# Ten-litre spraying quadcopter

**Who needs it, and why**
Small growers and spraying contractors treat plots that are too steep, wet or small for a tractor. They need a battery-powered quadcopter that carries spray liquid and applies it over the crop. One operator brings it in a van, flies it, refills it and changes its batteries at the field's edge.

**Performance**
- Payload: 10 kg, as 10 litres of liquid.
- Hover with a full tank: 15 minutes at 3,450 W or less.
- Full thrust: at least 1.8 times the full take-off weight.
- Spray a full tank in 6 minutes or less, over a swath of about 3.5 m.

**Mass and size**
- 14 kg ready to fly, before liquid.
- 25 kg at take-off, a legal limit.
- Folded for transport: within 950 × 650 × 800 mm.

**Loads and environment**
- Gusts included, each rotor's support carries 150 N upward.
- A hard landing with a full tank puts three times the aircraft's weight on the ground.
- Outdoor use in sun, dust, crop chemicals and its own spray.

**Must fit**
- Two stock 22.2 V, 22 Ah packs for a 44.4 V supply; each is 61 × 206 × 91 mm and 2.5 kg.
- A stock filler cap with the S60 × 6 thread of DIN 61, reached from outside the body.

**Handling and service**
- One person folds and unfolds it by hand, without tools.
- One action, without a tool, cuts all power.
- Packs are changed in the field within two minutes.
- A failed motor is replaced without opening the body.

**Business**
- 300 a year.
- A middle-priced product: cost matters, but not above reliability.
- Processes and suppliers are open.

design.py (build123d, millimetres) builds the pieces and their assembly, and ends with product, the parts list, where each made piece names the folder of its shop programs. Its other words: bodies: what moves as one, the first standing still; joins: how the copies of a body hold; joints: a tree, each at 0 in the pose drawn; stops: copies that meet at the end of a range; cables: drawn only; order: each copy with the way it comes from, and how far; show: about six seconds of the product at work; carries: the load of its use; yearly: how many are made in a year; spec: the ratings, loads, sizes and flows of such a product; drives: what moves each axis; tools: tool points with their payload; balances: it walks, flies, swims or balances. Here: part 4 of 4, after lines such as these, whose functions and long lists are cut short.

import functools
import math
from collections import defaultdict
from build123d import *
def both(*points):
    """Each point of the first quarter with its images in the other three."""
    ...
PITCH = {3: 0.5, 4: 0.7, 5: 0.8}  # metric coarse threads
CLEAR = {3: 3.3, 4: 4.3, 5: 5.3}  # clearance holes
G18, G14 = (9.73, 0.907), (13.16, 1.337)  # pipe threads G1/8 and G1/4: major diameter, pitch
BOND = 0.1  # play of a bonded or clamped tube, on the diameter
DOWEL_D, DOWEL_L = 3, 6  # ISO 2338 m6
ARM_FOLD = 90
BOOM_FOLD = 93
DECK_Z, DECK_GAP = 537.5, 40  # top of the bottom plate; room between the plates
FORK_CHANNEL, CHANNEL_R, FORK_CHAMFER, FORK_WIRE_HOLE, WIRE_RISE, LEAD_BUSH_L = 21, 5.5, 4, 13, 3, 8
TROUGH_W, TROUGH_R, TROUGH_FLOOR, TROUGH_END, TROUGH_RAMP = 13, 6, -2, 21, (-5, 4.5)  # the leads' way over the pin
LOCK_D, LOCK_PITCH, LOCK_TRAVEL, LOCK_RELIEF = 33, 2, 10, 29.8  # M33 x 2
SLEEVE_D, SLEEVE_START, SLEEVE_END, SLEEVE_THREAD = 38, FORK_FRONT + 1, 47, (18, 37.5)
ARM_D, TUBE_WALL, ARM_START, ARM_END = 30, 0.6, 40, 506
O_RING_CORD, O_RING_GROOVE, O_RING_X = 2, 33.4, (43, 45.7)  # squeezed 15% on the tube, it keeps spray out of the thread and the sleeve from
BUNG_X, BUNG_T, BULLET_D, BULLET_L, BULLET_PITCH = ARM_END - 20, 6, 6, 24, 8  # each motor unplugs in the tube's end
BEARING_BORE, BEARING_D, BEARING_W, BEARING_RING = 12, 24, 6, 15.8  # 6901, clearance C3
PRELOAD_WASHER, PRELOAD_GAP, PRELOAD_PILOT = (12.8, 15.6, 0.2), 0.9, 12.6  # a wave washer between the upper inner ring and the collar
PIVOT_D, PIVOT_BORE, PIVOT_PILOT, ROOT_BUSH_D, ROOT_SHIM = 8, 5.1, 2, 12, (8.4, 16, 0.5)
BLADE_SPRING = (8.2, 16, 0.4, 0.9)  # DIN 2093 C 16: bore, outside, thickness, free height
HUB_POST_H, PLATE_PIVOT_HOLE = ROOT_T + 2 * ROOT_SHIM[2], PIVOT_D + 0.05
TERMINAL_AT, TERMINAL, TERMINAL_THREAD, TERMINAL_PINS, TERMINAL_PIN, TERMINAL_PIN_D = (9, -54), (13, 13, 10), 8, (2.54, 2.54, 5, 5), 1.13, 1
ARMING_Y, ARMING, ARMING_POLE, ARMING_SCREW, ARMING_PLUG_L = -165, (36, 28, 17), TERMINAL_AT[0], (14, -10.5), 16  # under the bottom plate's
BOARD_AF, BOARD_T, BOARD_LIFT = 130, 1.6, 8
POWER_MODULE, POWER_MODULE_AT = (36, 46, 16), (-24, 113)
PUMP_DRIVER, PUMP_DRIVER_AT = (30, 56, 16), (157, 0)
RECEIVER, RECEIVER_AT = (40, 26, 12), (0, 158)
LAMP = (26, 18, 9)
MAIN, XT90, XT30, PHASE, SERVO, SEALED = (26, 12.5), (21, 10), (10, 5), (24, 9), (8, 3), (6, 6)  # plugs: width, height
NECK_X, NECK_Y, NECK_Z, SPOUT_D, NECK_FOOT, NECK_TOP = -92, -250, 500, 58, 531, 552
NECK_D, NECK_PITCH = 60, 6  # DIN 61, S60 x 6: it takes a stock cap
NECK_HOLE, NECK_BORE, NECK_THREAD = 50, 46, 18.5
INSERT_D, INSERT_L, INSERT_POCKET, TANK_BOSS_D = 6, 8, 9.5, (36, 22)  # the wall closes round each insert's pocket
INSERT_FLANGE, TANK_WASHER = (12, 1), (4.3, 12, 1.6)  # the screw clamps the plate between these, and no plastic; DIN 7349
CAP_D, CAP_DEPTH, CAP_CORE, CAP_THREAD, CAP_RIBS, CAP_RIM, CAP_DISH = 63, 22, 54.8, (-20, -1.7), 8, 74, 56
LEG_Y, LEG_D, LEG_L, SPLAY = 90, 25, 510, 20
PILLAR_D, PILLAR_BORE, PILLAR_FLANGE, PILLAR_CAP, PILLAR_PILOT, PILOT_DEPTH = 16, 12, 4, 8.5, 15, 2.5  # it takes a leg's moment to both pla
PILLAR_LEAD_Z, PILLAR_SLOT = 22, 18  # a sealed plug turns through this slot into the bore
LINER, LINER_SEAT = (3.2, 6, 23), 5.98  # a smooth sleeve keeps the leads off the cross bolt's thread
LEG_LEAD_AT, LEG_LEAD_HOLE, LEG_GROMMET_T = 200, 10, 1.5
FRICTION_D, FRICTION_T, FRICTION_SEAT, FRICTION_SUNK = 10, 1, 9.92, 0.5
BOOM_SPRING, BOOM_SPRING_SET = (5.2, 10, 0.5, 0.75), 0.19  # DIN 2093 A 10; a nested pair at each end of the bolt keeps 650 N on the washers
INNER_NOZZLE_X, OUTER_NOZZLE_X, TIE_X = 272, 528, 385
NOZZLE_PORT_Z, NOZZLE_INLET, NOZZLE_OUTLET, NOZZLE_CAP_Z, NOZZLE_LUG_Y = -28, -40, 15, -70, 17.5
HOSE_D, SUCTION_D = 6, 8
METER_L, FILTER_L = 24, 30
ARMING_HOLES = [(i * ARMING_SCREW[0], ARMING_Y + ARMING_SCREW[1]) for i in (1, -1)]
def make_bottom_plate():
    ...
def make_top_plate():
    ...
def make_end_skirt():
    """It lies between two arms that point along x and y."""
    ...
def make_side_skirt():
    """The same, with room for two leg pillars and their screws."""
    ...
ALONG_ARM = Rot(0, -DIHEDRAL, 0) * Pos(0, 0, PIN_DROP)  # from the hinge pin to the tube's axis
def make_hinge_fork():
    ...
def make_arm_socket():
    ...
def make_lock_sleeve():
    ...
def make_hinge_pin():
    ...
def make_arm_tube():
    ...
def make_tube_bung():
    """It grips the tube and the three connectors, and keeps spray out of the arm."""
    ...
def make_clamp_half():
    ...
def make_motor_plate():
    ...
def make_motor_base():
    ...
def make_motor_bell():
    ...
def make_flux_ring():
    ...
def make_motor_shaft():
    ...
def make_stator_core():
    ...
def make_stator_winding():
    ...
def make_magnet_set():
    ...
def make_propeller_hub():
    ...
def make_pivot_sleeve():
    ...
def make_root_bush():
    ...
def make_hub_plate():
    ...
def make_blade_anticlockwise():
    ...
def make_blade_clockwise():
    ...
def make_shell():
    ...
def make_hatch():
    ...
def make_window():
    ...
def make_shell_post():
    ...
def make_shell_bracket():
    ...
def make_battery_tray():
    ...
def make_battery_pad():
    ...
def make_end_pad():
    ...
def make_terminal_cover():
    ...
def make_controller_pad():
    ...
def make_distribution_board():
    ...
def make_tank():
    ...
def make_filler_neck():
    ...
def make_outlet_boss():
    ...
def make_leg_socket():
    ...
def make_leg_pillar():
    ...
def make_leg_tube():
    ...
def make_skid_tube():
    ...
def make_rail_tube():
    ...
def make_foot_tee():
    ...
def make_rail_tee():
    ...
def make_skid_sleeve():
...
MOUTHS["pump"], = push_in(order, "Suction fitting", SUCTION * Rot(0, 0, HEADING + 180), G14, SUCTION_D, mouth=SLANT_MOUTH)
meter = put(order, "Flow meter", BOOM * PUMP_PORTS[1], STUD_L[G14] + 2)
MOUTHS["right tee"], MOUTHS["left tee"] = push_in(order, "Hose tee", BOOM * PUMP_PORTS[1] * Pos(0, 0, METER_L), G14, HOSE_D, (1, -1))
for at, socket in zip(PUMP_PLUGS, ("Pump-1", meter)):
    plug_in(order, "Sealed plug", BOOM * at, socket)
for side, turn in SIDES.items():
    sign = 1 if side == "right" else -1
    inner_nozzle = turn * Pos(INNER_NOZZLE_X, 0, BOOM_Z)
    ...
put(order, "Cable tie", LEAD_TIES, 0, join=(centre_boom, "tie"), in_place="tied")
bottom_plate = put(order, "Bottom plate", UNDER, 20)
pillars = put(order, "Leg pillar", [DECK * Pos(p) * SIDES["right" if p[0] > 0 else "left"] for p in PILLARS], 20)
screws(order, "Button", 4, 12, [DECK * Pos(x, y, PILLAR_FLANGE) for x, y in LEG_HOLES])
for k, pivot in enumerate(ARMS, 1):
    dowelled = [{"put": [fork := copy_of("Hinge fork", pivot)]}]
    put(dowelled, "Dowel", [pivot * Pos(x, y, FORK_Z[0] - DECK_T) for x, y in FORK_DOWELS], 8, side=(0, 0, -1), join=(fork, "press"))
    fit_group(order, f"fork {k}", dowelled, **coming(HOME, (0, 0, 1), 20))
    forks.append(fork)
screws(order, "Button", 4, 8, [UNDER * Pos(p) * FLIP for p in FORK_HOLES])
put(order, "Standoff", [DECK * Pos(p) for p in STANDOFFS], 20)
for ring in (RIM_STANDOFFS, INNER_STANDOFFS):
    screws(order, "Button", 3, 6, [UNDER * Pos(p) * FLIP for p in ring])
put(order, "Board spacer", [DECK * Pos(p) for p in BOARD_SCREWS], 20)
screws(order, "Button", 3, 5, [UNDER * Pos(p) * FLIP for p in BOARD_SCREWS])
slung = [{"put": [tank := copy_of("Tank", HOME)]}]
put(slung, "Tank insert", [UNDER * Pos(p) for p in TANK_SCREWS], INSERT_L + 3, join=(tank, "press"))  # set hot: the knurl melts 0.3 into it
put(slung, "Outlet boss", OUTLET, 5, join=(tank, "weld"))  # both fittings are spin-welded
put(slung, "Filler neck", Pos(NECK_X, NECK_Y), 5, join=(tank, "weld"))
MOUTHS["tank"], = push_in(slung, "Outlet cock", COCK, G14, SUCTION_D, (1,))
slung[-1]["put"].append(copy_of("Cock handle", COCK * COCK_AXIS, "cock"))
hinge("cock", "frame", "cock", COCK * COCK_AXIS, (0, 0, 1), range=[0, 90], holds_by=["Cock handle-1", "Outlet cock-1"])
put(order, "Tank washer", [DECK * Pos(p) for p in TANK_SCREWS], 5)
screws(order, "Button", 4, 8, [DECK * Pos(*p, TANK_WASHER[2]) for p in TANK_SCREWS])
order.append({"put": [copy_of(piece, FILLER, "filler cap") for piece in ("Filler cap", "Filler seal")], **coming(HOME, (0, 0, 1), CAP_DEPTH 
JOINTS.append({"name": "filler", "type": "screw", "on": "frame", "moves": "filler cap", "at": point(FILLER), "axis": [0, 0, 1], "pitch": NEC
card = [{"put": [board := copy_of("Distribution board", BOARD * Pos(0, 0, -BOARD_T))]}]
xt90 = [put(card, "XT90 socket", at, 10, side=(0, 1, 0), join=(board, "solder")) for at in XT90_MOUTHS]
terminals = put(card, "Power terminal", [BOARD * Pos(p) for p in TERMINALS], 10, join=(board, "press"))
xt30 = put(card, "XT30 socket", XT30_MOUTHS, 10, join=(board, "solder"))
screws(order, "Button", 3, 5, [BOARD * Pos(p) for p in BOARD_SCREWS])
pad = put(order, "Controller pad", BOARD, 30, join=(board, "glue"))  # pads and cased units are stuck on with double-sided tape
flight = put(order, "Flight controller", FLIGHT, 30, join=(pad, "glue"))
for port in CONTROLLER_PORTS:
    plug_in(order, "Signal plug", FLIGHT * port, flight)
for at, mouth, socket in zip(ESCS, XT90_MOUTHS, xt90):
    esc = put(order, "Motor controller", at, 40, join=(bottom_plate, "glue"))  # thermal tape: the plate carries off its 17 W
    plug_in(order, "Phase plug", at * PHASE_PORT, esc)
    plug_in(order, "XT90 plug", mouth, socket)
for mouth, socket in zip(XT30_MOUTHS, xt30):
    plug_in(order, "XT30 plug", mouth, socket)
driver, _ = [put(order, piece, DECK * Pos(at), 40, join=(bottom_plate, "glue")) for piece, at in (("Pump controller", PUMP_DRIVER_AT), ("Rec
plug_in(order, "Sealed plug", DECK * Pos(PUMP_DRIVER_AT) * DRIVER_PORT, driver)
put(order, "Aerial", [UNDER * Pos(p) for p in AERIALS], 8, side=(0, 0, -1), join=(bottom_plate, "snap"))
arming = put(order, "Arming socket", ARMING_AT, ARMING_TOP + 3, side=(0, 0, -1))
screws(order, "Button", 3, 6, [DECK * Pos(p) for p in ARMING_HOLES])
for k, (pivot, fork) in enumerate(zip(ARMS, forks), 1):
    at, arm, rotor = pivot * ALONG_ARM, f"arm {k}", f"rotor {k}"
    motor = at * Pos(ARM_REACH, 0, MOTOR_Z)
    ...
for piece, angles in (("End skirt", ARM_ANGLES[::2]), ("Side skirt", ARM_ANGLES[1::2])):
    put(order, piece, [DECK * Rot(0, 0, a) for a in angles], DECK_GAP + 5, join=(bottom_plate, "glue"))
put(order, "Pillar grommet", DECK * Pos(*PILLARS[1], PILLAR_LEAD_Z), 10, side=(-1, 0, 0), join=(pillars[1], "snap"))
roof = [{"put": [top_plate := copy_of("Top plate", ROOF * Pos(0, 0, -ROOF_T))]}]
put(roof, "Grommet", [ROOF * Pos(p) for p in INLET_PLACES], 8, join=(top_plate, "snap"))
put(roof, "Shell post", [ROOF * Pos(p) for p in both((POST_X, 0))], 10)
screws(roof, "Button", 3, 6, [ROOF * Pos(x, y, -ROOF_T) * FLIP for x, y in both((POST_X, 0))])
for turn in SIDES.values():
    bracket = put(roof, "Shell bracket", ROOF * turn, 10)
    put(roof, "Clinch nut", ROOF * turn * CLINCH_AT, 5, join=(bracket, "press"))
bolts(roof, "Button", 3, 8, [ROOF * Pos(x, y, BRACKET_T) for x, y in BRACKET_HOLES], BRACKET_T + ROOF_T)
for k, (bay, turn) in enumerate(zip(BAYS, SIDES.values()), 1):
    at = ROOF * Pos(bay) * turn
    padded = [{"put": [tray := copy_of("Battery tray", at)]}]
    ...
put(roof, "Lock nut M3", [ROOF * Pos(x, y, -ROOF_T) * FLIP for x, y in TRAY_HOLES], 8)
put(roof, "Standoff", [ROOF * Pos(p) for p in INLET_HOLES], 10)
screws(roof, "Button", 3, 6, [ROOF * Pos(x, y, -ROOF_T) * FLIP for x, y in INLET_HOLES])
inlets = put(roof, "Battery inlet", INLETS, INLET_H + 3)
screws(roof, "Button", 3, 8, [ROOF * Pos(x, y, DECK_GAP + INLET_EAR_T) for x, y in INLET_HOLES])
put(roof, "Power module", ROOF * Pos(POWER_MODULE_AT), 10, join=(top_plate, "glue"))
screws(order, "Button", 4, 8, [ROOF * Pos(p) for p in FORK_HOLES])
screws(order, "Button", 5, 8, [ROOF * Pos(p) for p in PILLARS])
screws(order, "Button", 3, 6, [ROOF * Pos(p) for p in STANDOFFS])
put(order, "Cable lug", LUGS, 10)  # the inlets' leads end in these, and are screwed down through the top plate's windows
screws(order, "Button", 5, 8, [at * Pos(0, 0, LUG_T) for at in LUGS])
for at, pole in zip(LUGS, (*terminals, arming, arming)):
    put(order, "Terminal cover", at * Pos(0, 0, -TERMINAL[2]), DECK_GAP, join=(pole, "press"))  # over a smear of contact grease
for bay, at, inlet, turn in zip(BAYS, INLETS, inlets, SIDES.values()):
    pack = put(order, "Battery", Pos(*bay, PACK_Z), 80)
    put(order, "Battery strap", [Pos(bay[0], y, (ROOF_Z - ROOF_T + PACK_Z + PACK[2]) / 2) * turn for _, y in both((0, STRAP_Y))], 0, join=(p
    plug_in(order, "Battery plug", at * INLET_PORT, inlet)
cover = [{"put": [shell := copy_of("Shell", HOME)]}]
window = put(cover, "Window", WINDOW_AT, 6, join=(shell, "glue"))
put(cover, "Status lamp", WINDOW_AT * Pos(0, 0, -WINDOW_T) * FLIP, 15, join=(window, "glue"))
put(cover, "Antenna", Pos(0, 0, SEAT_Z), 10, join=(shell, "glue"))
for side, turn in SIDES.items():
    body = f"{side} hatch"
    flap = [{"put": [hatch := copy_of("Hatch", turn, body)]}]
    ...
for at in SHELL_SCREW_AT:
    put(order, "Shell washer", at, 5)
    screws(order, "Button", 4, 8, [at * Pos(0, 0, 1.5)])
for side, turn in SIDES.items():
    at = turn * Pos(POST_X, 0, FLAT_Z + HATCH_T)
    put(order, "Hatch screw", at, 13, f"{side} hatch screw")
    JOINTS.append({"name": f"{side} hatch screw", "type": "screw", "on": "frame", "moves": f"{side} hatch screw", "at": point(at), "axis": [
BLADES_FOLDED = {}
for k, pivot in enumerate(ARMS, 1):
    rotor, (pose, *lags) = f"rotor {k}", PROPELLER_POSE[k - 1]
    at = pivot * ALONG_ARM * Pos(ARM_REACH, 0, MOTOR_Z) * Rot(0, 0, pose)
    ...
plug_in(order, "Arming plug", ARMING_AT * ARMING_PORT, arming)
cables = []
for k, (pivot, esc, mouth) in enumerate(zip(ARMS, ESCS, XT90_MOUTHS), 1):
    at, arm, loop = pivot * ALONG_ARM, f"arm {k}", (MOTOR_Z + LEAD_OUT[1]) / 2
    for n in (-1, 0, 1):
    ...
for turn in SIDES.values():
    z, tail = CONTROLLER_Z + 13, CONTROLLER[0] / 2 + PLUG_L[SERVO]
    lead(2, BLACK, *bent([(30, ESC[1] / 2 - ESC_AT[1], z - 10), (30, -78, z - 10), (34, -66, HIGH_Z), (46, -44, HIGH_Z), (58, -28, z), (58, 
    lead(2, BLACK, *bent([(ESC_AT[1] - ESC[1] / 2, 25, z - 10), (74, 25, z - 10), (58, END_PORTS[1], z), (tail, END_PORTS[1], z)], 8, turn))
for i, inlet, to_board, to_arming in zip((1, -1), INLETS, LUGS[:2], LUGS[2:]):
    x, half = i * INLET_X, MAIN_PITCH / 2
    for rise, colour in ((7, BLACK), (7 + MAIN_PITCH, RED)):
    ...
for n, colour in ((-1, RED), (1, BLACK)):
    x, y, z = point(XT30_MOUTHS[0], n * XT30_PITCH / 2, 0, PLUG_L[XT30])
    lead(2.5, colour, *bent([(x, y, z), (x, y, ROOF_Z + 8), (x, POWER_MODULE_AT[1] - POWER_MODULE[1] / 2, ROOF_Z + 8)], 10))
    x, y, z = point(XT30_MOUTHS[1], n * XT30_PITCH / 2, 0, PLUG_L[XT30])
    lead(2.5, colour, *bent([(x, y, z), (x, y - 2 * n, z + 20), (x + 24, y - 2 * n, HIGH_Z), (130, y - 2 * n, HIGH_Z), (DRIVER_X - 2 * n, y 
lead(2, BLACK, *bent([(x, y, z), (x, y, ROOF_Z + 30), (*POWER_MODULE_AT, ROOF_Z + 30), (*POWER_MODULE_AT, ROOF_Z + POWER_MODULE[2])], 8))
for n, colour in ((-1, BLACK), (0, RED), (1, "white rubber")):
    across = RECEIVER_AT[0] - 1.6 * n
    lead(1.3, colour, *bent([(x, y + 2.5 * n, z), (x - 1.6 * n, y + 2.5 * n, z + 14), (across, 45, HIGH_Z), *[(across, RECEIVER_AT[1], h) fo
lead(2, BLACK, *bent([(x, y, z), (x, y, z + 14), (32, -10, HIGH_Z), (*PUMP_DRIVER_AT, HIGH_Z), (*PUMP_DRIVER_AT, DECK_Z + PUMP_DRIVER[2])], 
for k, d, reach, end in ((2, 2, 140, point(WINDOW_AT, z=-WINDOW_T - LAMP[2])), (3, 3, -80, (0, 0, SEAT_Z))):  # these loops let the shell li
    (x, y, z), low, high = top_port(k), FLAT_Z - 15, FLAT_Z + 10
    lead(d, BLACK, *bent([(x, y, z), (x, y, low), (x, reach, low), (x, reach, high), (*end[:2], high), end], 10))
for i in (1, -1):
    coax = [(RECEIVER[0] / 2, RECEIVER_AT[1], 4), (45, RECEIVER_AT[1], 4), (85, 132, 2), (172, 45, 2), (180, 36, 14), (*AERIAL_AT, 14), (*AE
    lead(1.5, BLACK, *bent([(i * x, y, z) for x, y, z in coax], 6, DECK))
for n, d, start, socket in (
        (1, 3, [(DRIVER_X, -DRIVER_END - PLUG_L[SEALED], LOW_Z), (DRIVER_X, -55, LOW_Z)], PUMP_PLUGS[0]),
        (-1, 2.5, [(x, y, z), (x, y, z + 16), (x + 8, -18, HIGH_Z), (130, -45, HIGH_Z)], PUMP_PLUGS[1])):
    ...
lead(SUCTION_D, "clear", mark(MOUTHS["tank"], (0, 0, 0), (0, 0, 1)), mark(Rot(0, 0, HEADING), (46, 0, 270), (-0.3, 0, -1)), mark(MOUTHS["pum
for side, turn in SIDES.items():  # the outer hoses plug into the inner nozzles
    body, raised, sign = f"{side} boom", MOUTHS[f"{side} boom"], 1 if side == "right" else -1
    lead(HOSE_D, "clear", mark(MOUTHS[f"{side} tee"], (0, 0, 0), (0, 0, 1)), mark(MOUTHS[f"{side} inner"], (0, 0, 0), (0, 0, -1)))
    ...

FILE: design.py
def copies(piece, shape):
    return [at * shape for at in PLACES[piece]]


if __name__ == "__main__":
    assembly = Compound(children=[
        *copies("Centre boom", make_centre_boom()),  # Centre boom
        *copies("Pump hanger", make_pump_hanger()),  # Pump hanger
        *copies("Pump plate", make_pump_plate()),  # Pump plate
        *copies("Lock nut M3", make_lock_nut(3)),  # Lock nut M3
        *copies("Pump", make_pump()),  # Pump
        *copies("Pump rotor", make_pump_rotor()),  # Pump rotor
        *copies("Lock nut M4", make_lock_nut(4)),  # Lock nut M4
        *copies("Lock nut M5", make_lock_nut(5)),  # Lock nut M5
        *copies("Suction filter", make_inline(FILTER_L, 21)),  # Suction filter
        *copies("Suction fitting", make_slant_fitting()),  # Suction fitting
        *copies("Suction fitting collar", make_collar(SUCTION_D)),  # Suction fitting collar
        *copies("Flow meter", make_flow_meter()),  # Flow meter
        *copies("Sealed plug", make_plug(SEALED)),  # Sealed plug
        *copies("Hose tee", make_elbow(G14, HOSE_D, (1, -1))),  # Hose tee
        *copies("Hose tee collar", make_collar(HOSE_D)),  # Hose tee collar
        *copies("Nozzle bush", make_nozzle_bush()),  # Nozzle bush
        *copies("Nozzle body", make_nozzle_body()),  # Nozzle body
        *copies("Nozzle cap", make_nozzle_cap()),  # Nozzle cap
        *copies("Nozzle fitting", make_fitting(G18, HOSE_D)),  # Nozzle fitting
        *copies("Nozzle fitting collar", make_collar(HOSE_D)),  # Nozzle fitting collar
        *copies("Nozzle elbow", make_elbow(G18, HOSE_D)),  # Nozzle elbow
        *copies("Nozzle elbow collar", make_collar(HOSE_D)),  # Nozzle elbow collar
        *copies("Skid tube", make_skid_tube()),  # Skid tube
        *copies("Foot tee", make_foot_tee()),  # Foot tee
        *copies("Leg tube", make_leg_tube()),  # Leg tube
        *copies("Leg grommet", make_tube_grommet(LEG_D, TUBE_WALL, LEG_LEAD_HOLE)),  # Leg grommet
        *copies("Pillar grommet", make_tube_grommet(PILLAR_D, (PILLAR_D - PILLAR_BORE) / 2, PILLAR_SLOT)),  # Pillar grommet
        *copies("Rail tube", make_rail_tube()),  # Rail tube
        *copies("Cross clamp", make_cross_clamp()),  # Cross clamp
        *copies("Rail tee", make_rail_tee()),  # Rail tee
        *copies("Leg socket", make_leg_socket()),  # Leg socket
        *copies("Bolt liner", make_ring(*LINER)),  # Bolt liner
        *copies("Skid sleeve", make_skid_sleeve()),  # Skid sleeve
        *copies("Skid cap", make_skid_cap()),  # Skid cap
        *copies("Boom knuckle", make_boom_knuckle()),  # Boom knuckle
        *copies("Boom socket", make_boom_socket()),  # Boom socket
        *copies("Outer boom", make_outer_boom()),  # Outer boom
        *copies("Port plug", make_port_plug()),  # Port plug
        *copies("Cable tie", make_cable_tie()),  # Cable tie
        *copies("Friction washer", make_ring(CLEAR[5], FRICTION_D, FRICTION_T)),  # Friction washer
        *copies("Boom spring", make_disc_spring(*BOOM_SPRING)),  # Boom spring
        *copies("Bottom plate", make_bottom_plate()),  # Bottom plate
        *copies("Leg pillar", make_leg_pillar()),  # Leg pillar
        *copies("Hinge fork", make_hinge_fork()),  # Hinge fork
        *copies("Dowel", make_pin(DOWEL_D, DOWEL_L)),  # Dowel
        *copies("Standoff", make_standoff(DECK_GAP, 8)),  # Standoff
        *copies("Board spacer", make_standoff(BOARD_LIFT, 5)),  # Board spacer
        *copies("Tank", make_tank()),  # Tank
        *copies("Tank insert", make_tank_insert()),  # Tank insert
        *copies("Tank washer", make_ring(*TANK_WASHER)),  # Tank washer
        *copies("Outlet boss", make_outlet_boss()),  # Outlet boss
        *copies("Filler neck", make_filler_neck()),  # Filler neck
        *copies("Outlet cock", make_outlet_cock()),  # Outlet cock
        *copies("Outlet cock collar", make_collar(SUCTION_D)),  # Outlet cock collar
        *copies("Cock handle", make_cock_handle()),  # Cock handle
        *copies("Filler cap", make_filler_cap()),  # Filler cap
        *copies("Filler seal", make_filler_seal()),  # Filler seal
        *copies("Distribution board", make_distribution_board()),  # Distribution board
        *copies("XT90 socket", make_board_socket(XT90)),  # XT90 socket
        *copies("Power terminal", make_power_terminal()),  # Power terminal
        *copies("XT30 socket", make_board_socket(XT30)),  # XT30 socket
        *copies("Controller pad", make_controller_pad()),  # Controller pad
        *copies("Flight controller", make_flight_controller()),  # Flight controller
        *copies("Signal plug", make_plug(SERVO)),  # Signal plug
        *copies("Motor controller", make_motor_controller()),  # Motor controller
        *copies("Phase plug", make_plug(PHASE)),  # Phase plug
        *copies("XT90 plug", make_plug(XT90)),  # XT90 plug
        *copies("XT30 plug", make_plug(XT30)),  # XT30 plug
        *copies("Motor bell", make_motor_bell()),  # Motor bell
        *copies("Motor shaft", make_motor_shaft()),  # Motor shaft
        *copies("Flux ring", make_flux_ring()),  # Flux ring
        *copies("Magnet set", make_magnet_set()),  # Magnet set
        *copies("Motor base", make_motor_base()),  # Motor base
        *copies("Bearing outer ring", make_bearing_ring(BEARING_RING + 0.1, BEARING_D)),  # Bearing outer ring
        *copies("Bearing inner ring", make_bearing_ring(BEARING_BORE, BEARING_RING)),  # Bearing inner ring
        *copies("Stator core", make_stator_core()),  # Stator core
        *copies("Stator winding", make_stator_winding()),  # Stator winding
        *copies("Circlip", make_circlip()),  # Circlip
        *copies("Preload washer", make_wave_washer(*PRELOAD_WASHER)),  # Preload washer
        *copies("Phase tie", make_phase_tie()),  # Phase tie
        *copies("Motor plate", make_motor_plate()),  # Motor plate
        *copies("Arm socket", make_arm_socket()),  # Arm socket
        *copies("Lock sleeve", make_lock_sleeve()),  # Lock sleeve
        *copies("Arm tube", make_arm_tube()),  # Arm tube
        *copies("Sleeve ring", make_o_ring()),  # Sleeve ring
        *copies("Tube bung", make_tube_bung()),  # Tube bung
        *copies("Bullet connector", make_pin(BULLET_D, BULLET_L)),  # Bullet connector
        *copies("Lead bush", make_ring(11.5, FORK_WIRE_HOLE - BOND, LEAD_BUSH_L)),  # Lead bush
        *copies("Clamp half", make_clamp_half()),  # Clamp half
        *copies("Hinge pin", make_hinge_pin()),  # Hinge pin
        *copies("E-clip", make_e_clip()),  # E-clip
        *copies("End skirt", make_end_skirt()),  # End skirt
        *copies("Side skirt", make_side_skirt()),  # Side skirt
        *copies("Top plate", make_top_plate()),  # Top plate
        *copies("Grommet", make_grommet()),  # Grommet
        *copies("Shell post", make_shell_post()),  # Shell post
        *copies("Shell bracket", make_shell_bracket()),  # Shell bracket

        *copies("Clinch nut", make_clinch_nut()),  # Clinch nut
        *copies("Battery tray", make_battery_tray()),  # Battery tray
        *copies("Battery pad", make_battery_pad()),  # Battery pad
        *copies("End pad", make_end_pad()),  # End pad
        *copies("Clinch stud", make_clinch_stud()),  # Clinch stud
        *copies("Battery inlet", make_battery_inlet()),  # Battery inlet
        *copies("Arming socket", make_arming_socket()),  # Arming socket
        *copies("Arming plug", make_main_plug(ARMING_PLUG_L)),  # Arming plug
        *copies("Cable lug", make_cable_lug()),  # Cable lug
        *copies("Terminal cover", make_terminal_cover()),  # Terminal cover
        *copies("Aerial", make_aerial()),  # Aerial
        *copies("Power module", cased(POWER_MODULE, fins=6)),  # Power module
        *copies("Pump controller", cased(PUMP_DRIVER, [(DRIVER_PORT, SEALED)], fins=4)),  # Pump controller
        *copies("Receiver", cased(RECEIVER)),  # Receiver
        *copies("Battery", make_battery()),  # Battery
        *copies("Battery strap", make_battery_strap()),  # Battery strap
        *copies("Battery plug", make_main_plug(PLUG_L[MAIN])),  # Battery plug
        *copies("Shell", make_shell()),  # Shell
        *copies("Window", make_window()),  # Window
        *copies("Status lamp", cased(LAMP)),  # Status lamp
        *copies("Antenna", make_antenna()),  # Antenna
        *copies("Hatch", make_hatch()),  # Hatch
        *copies("Hinge fixed leaf", make_hinge_leaf(False)),  # Hinge fixed leaf
        *copies("Hinge moving leaf", make_hinge_leaf(True)),  # Hinge moving leaf
        *copies("Shell washer", make_ring(4.3, 12, 1.5)),  # Shell washer
        *copies("Hatch screw", make_screw("ISO4762", 3, 10)),  # Hatch screw
        *copies("Propeller hub", make_propeller_hub()),  # Propeller hub
        *copies("Hub post", make_ring(3.2, 6, HUB_POST_H)),  # Hub post
        *copies("Pivot sleeve", make_pivot_sleeve()),  # Pivot sleeve
        *copies("Blade washer", make_ring(*ROOT_SHIM)),  # Blade washer
        *copies("Root bush", make_root_bush()),  # Root bush
        *copies("Blade anticlockwise", make_blade_anticlockwise()),  # Blade anticlockwise
        *copies("Blade spring", make_disc_spring(*BLADE_SPRING)),  # Blade spring
        *copies("Hub plate", make_hub_plate()),  # Hub plate
        *copies("Blade screw", make_screw("ISO7380", 5, 25)),  # Blade screw
        *copies("Blade clockwise", make_blade_clockwise()),  # Blade clockwise
        *copies("Button screw M3x5", make_screw("ISO7380", 3, 5)),  # Button screw M3x5
        *copies("Button screw M3x6", make_screw("ISO7380", 3, 6)),  # Button screw M3x6
        *copies("Button screw M3x8", make_screw("ISO7380", 3, 8)),  # Button screw M3x8
        *copies("Button screw M3x12", make_screw("ISO7380", 3, 12)),  # Button screw M3x12
        *copies("Button screw M3x20", make_screw("ISO7380", 3, 20)),  # Button screw M3x20
        *copies("Button screw M3x25", make_screw("ISO7380", 3, 25)),  # Button screw M3x25
        *copies("Button screw M3x30", make_screw("ISO7380", 3, 30)),  # Button screw M3x30
        *copies("Button screw M3x35", make_screw("ISO7380", 3, 35)),  # Button screw M3x35
        *copies("Button screw M4x8", make_screw("ISO7380", 4, 8)),  # Button screw M4x8
        *copies("Button screw M4x10", make_screw("ISO7380", 4, 10)),  # Button screw M4x10
        *copies("Button screw M4x12", make_screw("ISO7380", 4, 12)),  # Button screw M4x12
        *copies("Button screw M5x8", make_screw("ISO7380", 5, 8)),  # Button screw M5x8
        *copies("Cap screw M3x4", make_screw("ISO4762", 3, 4)),  # Cap screw M3x4
        *copies("Cap screw M3x12", make_screw("ISO4762", 3, 12)),  # Cap screw M3x12
        *copies("Cap screw M3x45", make_screw("ISO4762", 3, 45)),  # Cap screw M3x45
        *copies("Cap screw M5x25", make_screw("ISO4762", 5, 25)),  # Cap screw M5x25
    ])


def made(piece, material, finish, **more):
    return {piece: {"folder": piece.lower().replace(" ", "_"), "material": material, "finish": finish, **more}}


def bought(piece, name, material, finish, grams, **more):
    return {piece: {"bought": name, "material": material, "finish": finish, "grams": grams, **more}}


def thread(male, size, start, end, at=HOME):
    return {"male": male, "d": size[0], "pitch": size[1], "from": point(at, *start), "to": point(at, *end)}


def port(size, at=HOME):
    return thread(False, size, (0, 0, 0), (0, 0, -STUD_L[size] - 2), at)


def stud(size):
    return thread(True, size, (0, 0, 0), (0, 0, -STUD_L[size]))


def push_in_unit(piece, name, size, material, finish, grams):
    return {**bought(piece, name, material, finish, grams, threads=[stud(size)]), **bought(f"{piece} collar", name, "pom", "#1f45c8 plastic", 0.3)}


ALUMINIUM, STRONG_ALUMINIUM, NYLON = "aluminium 6061-T6", "aluminium 7075-T6", "PA6-GF30"
STEEL, HARD_STEEL, BRONZE = "stainless steel 303", "stainless steel 420", "phosphor bronze"
CARBON_TUBE = CARBON_PLATE = STRONG_ALUMINIUM
LAMINATE = "phenolic laminate"
ANODISED, CARBON, WHITE, MILKY, MOULDED = "#17181a anodised", "#26282b plastic", "#f4f5f8 plastic", "#e9ecf1 plastic", "#1b1c1e plastic"
M3, M4, M5 = PITCH.items()
LOCK, NECK = (LOCK_D, LOCK_PITCH), (NECK_D, NECK_PITCH)
MOTOR = "wound stator 95 x 14, 36 slots, for a brushless outrunner motor 120 KV 44.4 V 2600 W"
NOZZLE = "spray nozzle body, 10 bar, with anti-drip diaphragm and clamp for 21 mm pipe"
PUMP = "diaphragm pump with brushless motor 24 V 45 W, 3.5 L/min, G1/4, with a built-in bypass valve set to 4.8 bar"
CAP = "vented screw cap DIN 61, S60 x 6, PP, with EPDM seal and air-inlet valve"
SHUT_OFF = "angle shut-off cock G1/4 with seal ring, push-in outlet for 8 mm hose, 10 bar, plastic"
TORQUE_HINGE = "miniature torque hinge 25 x 20 x 0.9, plain leaves for bonding, stainless steel, 0.05 N m"
MAIN_CONTACTS = "with two 8 mm anti-spark contacts, 150 A, 300 A peak"
THRUST = 150  # newtons that an arm is built for: its rotor gives 125 at the controller's limit, and a gust adds a fifth; hovering with a full tank takes 64
SPINNING = {f"rotor {k}": (1 if k % 2 else -1) * 6 * 360 for k in range(1, 5)}

product = {
    "name": "Ten-litre spraying quadcopter",
    "yearly": 300,
    "pieces": {
        **made("Bottom plate", CARBON_PLATE, ANODISED), **made("Top plate", CARBON_PLATE, ANODISED), **made("Pump plate", LAMINATE, CARBON),
        **made("Arm tube", CARBON_TUBE, ANODISED), **made("Leg tube", CARBON_TUBE, ANODISED), **made("Skid tube", CARBON_TUBE, ANODISED),
        **made("Rail tube", CARBON_TUBE, ANODISED), **made("Centre boom", CARBON_TUBE, ANODISED), **made("Outer boom", CARBON_TUBE, ANODISED),
        **made("Hinge fork", ALUMINIUM, ANODISED),
        **made("Arm socket", ALUMINIUM, ANODISED, threads=[thread(True, LOCK, (TROUGH_END, 0, 0), (ARM_START, 0, 0))]),
        **made("Lock sleeve", ALUMINIUM, ANODISED, threads=[thread(False, LOCK, *[(x, 0, 0) for x in SLEEVE_THREAD])]),
        **made("Hinge pin", HARD_STEEL, "stainless steel"), **made("Tube bung", "foam", "black foam"),
        **made("Clamp half", ALUMINIUM, ANODISED), **made("Motor plate", ALUMINIUM, ANODISED),
        **made("Motor base", ALUMINIUM, ANODISED), **made("Motor bell", ALUMINIUM, ANODISED),
        **made("Flux ring", "mild steel S235", "black paint"), **made("Motor shaft", HARD_STEEL, "stainless steel"),
        **made("Propeller hub", ALUMINIUM, ANODISED), **made("Hub plate", ALUMINIUM, ANODISED),
        **made("Pivot sleeve", STEEL, "stainless steel"), **made("Root bush", BRONZE, "bronze"),
        **made("Blade anticlockwise", NYLON, MOULDED), **made("Blade clockwise", NYLON, MOULDED),
        **made("Shell", "ASA", WHITE), **made("Hatch", "ASA", WHITE), **made("Window", "acrylic", "#3b4058 plastic"),  # the window is smoked, and the lamp shines through it
        **made("Shell post", ALUMINIUM, "aluminium"), **made("Shell bracket", "aluminium 5052-H32", "aluminium"),
        **made("Battery tray", "aluminium 5052-H32", "aluminium"), **made("Battery pad", "foam", "black foam"), **made("End pad", "foam", "black foam"),
        **made("End skirt", "foam", "black foam"), **made("Side skirt", "foam", "black foam"), **made("Terminal cover", "rubber EPDM", "black rubber"),
        **made("Controller pad", "foam", "grey foam"),  # all foam is closed-cell EVA
        **made("Distribution board", "FR4", "dark green plastic"),
        **made("Tank", "HDPE", MILKY), **made("Outlet boss", "HDPE", MILKY),
        **made("Filler neck", "HDPE", MILKY, threads=[thread(True, NECK, (0, 0, NECK_TOP - NECK_THREAD), (0, 0, NECK_TOP))]),
        **made("Leg socket", ALUMINIUM, ANODISED), **made("Leg pillar", STRONG_ALUMINIUM, ANODISED), **made("Foot tee", NYLON, MOULDED), **made("Rail tee", NYLON, MOULDED),
        **made("Skid sleeve", "foam", "#242426 plastic"), **made("Skid cap", "rubber EPDM", "black rubber"),
        **made("Cross clamp", ALUMINIUM, ANODISED), **made("Boom knuckle", STRONG_ALUMINIUM, ANODISED), **made("Boom socket", STRONG_ALUMINIUM, ANODISED),
        **made("Nozzle bush", ALUMINIUM, "aluminium"), **made("Pump hanger", ALUMINIUM, ANODISED),

        **bought("Stator core", MOTOR, "steel", "dark grey paint", 235), **bought("Stator winding", MOTOR, "copper", "copper", 125),
        **bought("Magnet set", "set of 42 neodymium arc magnets N45SH, 14 x 5.8 x 2.7, on a spacing ring", "steel", "nickel", 66),
        "Bearing outer ring": {"bought": "BEARING 6901"}, "Bearing inner ring": {"bought": "BEARING 6901"},
        **bought("Circlip", "shaft circlip DIN 471 12 x 1, groove 11.5 x 1.1", "spring steel", "blackened steel", 0.5),
        **bought("Preload washer", "wave spring washer 15.6 x 12.8 x 0.2, free height 1.88, 20 N at 0.9", "spring steel", "steel", 0.1, flexible=True),
        "E-clip": {"bought": "DIN6799 5"}, "Dowel": {"bought": f"ISO2338 {DOWEL_D}x{DOWEL_L}"}, "Sleeve ring": {"bought": f"ORING {ARM_D}x{O_RING_CORD}", "material": "rubber EPDM"},
        "Blade screw": {"bought": "ISO7380 M5x25", "finish": "blackened steel"},
        **bought("Blade washer", "plastic shim washer M8, 8.4 x 16 x 0.5, nylon", "PA6", "black plastic", 0.08), "Friction washer": {"bought": "NYLON M5"},
        **bought("Blade spring", "disc spring DIN 2093 C, 16 x 8.2 x 0.4, 154 N, stainless", "stainless spring steel 301", "blackened steel", 0.47, flexible=True),
        **bought("Boom spring", "disc spring DIN 2093 A, 10 x 5.2 x 0.5, 325 N, stainless", "stainless spring steel 301", "stainless steel", 0.22, flexible=True),
        **bought("Hub post", "aluminium round spacer M3 x 12, plain, outside 6", "aluminium", "aluminium", 0.65),
        **bought("Bolt liner", "aluminium round spacer M3 x 23, plain, outside 6", "aluminium", "aluminium", 1.25),
        **bought("Standoff", "hexagon standoff M3 x 40, female-female, 5.5 across flats, aluminium", "aluminium", "aluminium", 2.6,
                 threads=[thread(False, M3, (0, 0, 0), (0, 0, 8)), thread(False, M3, (0, 0, DECK_GAP), (0, 0, DECK_GAP - 8))]),
        **bought("Board spacer", "hexagon standoff M3 x 8, female-female, 5.5 across flats, brass", "brass", "brass", 1.3, threads=[thread(False, M3, (0, 0, 0), (0, 0, BOARD_LIFT))]),
        **bought("Tank insert", "flanged brass heat-set insert M4 for a 6 x 8 hole, knurl 6.6, flange 12 x 1", "brass", "brass", 1.9, threads=[thread(False, M4, (0, 0, 0), (0, 0, -INSERT_FLANGE[1] - INSERT_L))]),
        **bought("Tank washer", "thick washer DIN 7349 M4, 12 x 1.6, stainless", "stainless steel", "stainless steel", 1.23),
        **bought("Filler cap", CAP, "PP", WHITE, 19, threads=[thread(False, NECK, *[(0, 0, z) for z in CAP_THREAD])]), **bought("Filler seal", CAP, "rubber EPDM", "black rubber", 2),
        **bought("Shell washer", "rubber washer 4.3 x 12 x 1.5, EPDM", "rubber EPDM", "black rubber", 0.2),
        **bought("Grommet", "rubber grommet for a 18 mm hole, 18 x 14, 1.5 mm panel", "rubber EPDM", "black rubber", 1.56, flexible=True),
        **bought("Leg grommet", "slit, barbed rubber cable guide for a 25 tube, hole 10, bore 7", "rubber EPDM", "black rubber", 0.4),
        **bought("Pillar grommet", "slit, barbed oval rubber cable guide for a 16 tube, slot 18 x 10, bore 15 x 7", "rubber EPDM", "black rubber", 0.7),
        **bought("Phase tie", "nylon ratchet cable tie 2.5 wide, 80 N, drawn tight round three leads", "PA6", "black plastic", 0.15, flexible=True),
        **bought("Lead bush", "nylon cable bush for a 13 mm hole, bore 11.5, 8 long", "PA6", "black plastic", 0.3),
        **bought("Cable tie", "nylon ratchet tie 2.5 wide, 80 N, drawn tight round a 14 tube and a 6 hose", "PA6", "black plastic", 0.3),
        **bought("Battery strap", "hook-and-loop strap 16 x 400, with buckle", "fabric", "black fabric", 6),
        **bought("Hinge fixed leaf", TORQUE_HINGE, "stainless steel", "stainless steel", 2.7), **bought("Hinge moving leaf", TORQUE_HINGE, "stainless steel", "stainless steel", 2),
        "Clinch nut": {"bought": "CLINCH M4"}, "Clinch stud": {"bought": "STUD M3x8"}, "Hatch screw": {"bought": "ISO4762 M3x10", "finish": "blackened steel"},
        **{f"Lock nut M{d}": {"bought": f"ISO10511 M{d}", "finish": "stainless steel"} for d in NUTS},
        **{piece: {"bought": f"{'ISO7380' if piece.startswith('Button') else 'ISO4762'} {piece.split()[-1]}", "finish": "stainless steel" if piece.startswith("Button") else "blackened steel"}
           for piece in PLACES if " screw M" in piece},

        **bought("Battery", "lithium polymer battery pack 6S 22.2 V 22 Ah 25C, with balancing protection board and thermistor", "plastic", "#2c3f63 plastic", 2500),
        **bought("Motor controller", "brushless motor speed controller 80 A, 6S to 12S, potted, with speed and current limits and a three-pole socket", "aluminium", "#2a2c30 paint", 72),
        **bought("Flight controller", "agricultural flight controller 5 V 2 W, with gyroscopes, accelerometers and barometer", "aluminium", ANODISED, 62),
        **bought("Power module", "power module 12S to 5 V 3 A, with voltage sensor", "aluminium", ANODISED, 32),
        **bought("Pump controller", "pump speed controller, 12S to 24 V 3 A, potted, with a sealed socket", "aluminium", ANODISED, 34),
        **bought("Receiver", "radio receiver 2.4 GHz, S.BUS, 5 V 0.5 W", "ABS", MOULDED, 12),
        **bought("Aerial", "snap-in rubber whip aerial 2.4 GHz, 2 dBi, with coaxial lead, for a 6 mm hole", "TPE", "black rubber", 3),
        **bought("Antenna", "GNSS antenna with compass, 5 V 0.5 W", "ABS", "#101113 plastic", 38),
        **bought("Status lamp", "RGB status lamp module 5 V 0.5 W", "PC", "white plastic", 7),
        **bought("Battery inlet", f"panel socket {MAIN_CONTACTS}", "PA6", "black plastic", 20), **bought("Battery plug", f"angled plug {MAIN_CONTACTS}", "PA6", "black plastic", 18),
        **bought("Arming socket", f"splash-proof panel socket {MAIN_CONTACTS}, M5 terminals", "PA6", "black plastic", 30,
                 threads=[*[thread(False, M5, (x, 0, ARMING_TOP), (x, 0, ARMING_TOP - TERMINAL_THREAD)) for x, _ in both((ARMING_POLE, 0))],
                          *[thread(False, M3, (x, y - ARMING_Y, 0), (x, y - ARMING_Y, -6)) for x, y in ARMING_HOLES]]),
        **bought("Arming plug", f"bridging plug {MAIN_CONTACTS}", "PA6", "red plastic", 15),
        **bought("Power terminal", "press-fit power terminal M5, 13 x 13, 25 pins, 250 A", "brass", "tin", 11, threads=[thread(False, M5, (0, 0, TERMINAL[2]), (0, 0, TERMINAL[2] - TERMINAL_THREAD))]),
        **bought("Cable lug", "tubular cable lug 10 mm2, M5, with heat-shrink sleeve", "copper", "tin", 3.5),
        **bought("Bullet connector", "pair of 4 mm bullet connectors in sleeves, 70 A", "brass", "black plastic", 2.4),  # drawn as one, plugged together
        **bought("Sealed plug", "miniature sealed plug, three poles, 4 A, IP67", "PA6", "black plastic", 1.5),
        **bought("XT90 socket", "XT90PW board socket, 45 A, 90 A peak", "brass", "yellow plastic", 7), **bought("XT90 plug", "XT90 plug, 45 A, 90 A peak", "PA6", "yellow plastic", 7),  # sockets are brass in nylon
        **bought("XT30 socket", "XT30U board socket, 30 A", "brass", "yellow plastic", 1), **bought("XT30 plug", "XT30 plug, 30 A", "PA6", "yellow plastic", 1),
        **bought("Phase plug", "keyed three-pole plug with 4.5 mm contacts, 45 A, 90 A peak", "PA6", "yellow plastic", 8), **bought("Signal plug", "keyed signal plug, 2.54 pitch", "PA6", "black plastic", 0.3),

        **bought("Pump", PUMP, "PP", MOULDED, 270, threads=[port(G14, at) for at in PUMP_PORTS]), **bought("Pump rotor", PUMP, "steel", "steel", 90),
        **bought("Nozzle body", NOZZLE, "PP", MOULDED, 38, threads=[*[port(G18, at) for at in NOZZLE_PORTS], thread(False, M3, (0, NOZZLE_LUG_Y, -0.75), (0, NOZZLE_LUG_Y, -6)),
                                                                      thread(True, G14, (0, 0, NOZZLE_CAP_Z), (0, 0, NOZZLE_CAP_Z - 12))]),
        **bought("Nozzle cap", "nozzle cap G1/4 with flat-fan tip 110-015, gasket and strainer, 0.48 L/min at 2 bar", "pom", "#12b07a plastic", 6, threads=[thread(False, G14, (0, 0, 0), (0, 0, -12))]),
        **bought("Suction filter", "in-line strainer 80 mesh, G1/4 with seal ring", "PP", MOULDED, 10, threads=[stud(G14), port(G14, Pos(0, 0, FILTER_L))]),
        **bought("Flow meter", "pulse flow meter 0.2 to 6 L/min, G1/4 with seal ring, 5 V", "pom", MOULDED, 16, threads=[stud(G14), port(G14, Pos(0, 0, METER_L))]),
        **bought("Port plug", "screw plug G1/8, plastic, with seal ring", "PP", MOULDED, 1, threads=[stud(G18)]),
        **push_in_unit("Nozzle fitting", "push-in fitting G1/8, 6 mm hose, straight, 10 bar", G18, "brass", "brass", 14),
        **push_in_unit("Suction fitting", "push-in swivel elbow 45 degrees G1/4, 8 mm hose, 10 bar, plastic", G14, "pbt", MOULDED, 8),
        **push_in_unit("Nozzle elbow", "push-in swivel elbow G1/8, 6 mm hose, 10 bar, plastic", G18, "pbt", MOULDED, 8),
        **push_in_unit("Outlet cock", SHUT_OFF, G14, "pbt", MOULDED, 13), **bought("Cock handle", SHUT_OFF, "pom", MOULDED, 4),
        **push_in_unit("Hose tee", "push-in swivel tee G1/4, 6 mm hose, 10 bar, plastic", G14, "pbt", MOULDED, 12),
    },
    "bodies": dict(BODIES),
    "joins": JOINS,
    "joints": JOINTS,
    "stops": STOPS,
    "drives": DRIVES,
    "tools": [{"on": tank, "at": [0, 0, 440], "payload_kg": 10}],
    "carries": [{"on": [tank], "newtons": 100}],
    "balances": True,
    "cables": cables,
    "order": order,
    "show": [
        {"move": {f"{side} boom fold": BOOM_FOLD for side in SIDES}, "seconds": 1.2},
        {"move": {**SPINNING, "pump": 8 * 360}, "seconds": 2.8, "steady": True},
        {"move": {**{f"{side} boom fold": 0 for side in SIDES}, **BLADES_FOLDED, **{f"arm lock {k}": unlocked for k in range(1, 5)}}, "seconds": 1.2},
        {"move": {f"arm fold {k}": ARM_FOLD for k in range(1, 5)}, "seconds": 1.3},
    ],
    "spec": {
        "grams": 9000 + 2 * 2500,
        "volts": 44.4,
        "watts": 3450,
        "run_hours": 0.25,
        "loads": [{"on": f"Motor base-{k}", "newtons": THRUST, "way": way(pivot * ALONG_ARM, z=1)} for k, pivot in enumerate(ARMS, 1)],
        "flows": [  # hoses join these runs
            {"of": "water", "bar": 0, "in": [NECK_X, NECK_Y, NECK_TOP - 5], "out": point(MOUTHS["tank"], z=-COLLAR_L - 1), "open": {"cock": 0}, "shut": {"cock": 90}, "bore": 5},
            {"of": "water", "bar": 4.8, "in": point(MOUTHS["pump"], z=-COLLAR_L - 1), "out": point(MOUTHS["right tee"], z=-COLLAR_L - 1), "bore": 3.5},
            {"of": "water", "bar": 4.8, "in": point(MOUTHS["right outer"], z=-COLLAR_L - 1), "out": point(MOUTHS["right boom"], OUTER_NOZZLE_X, 0, NOZZLE_CAP_Z - 23), "bore": 1},
        ],
    },
}
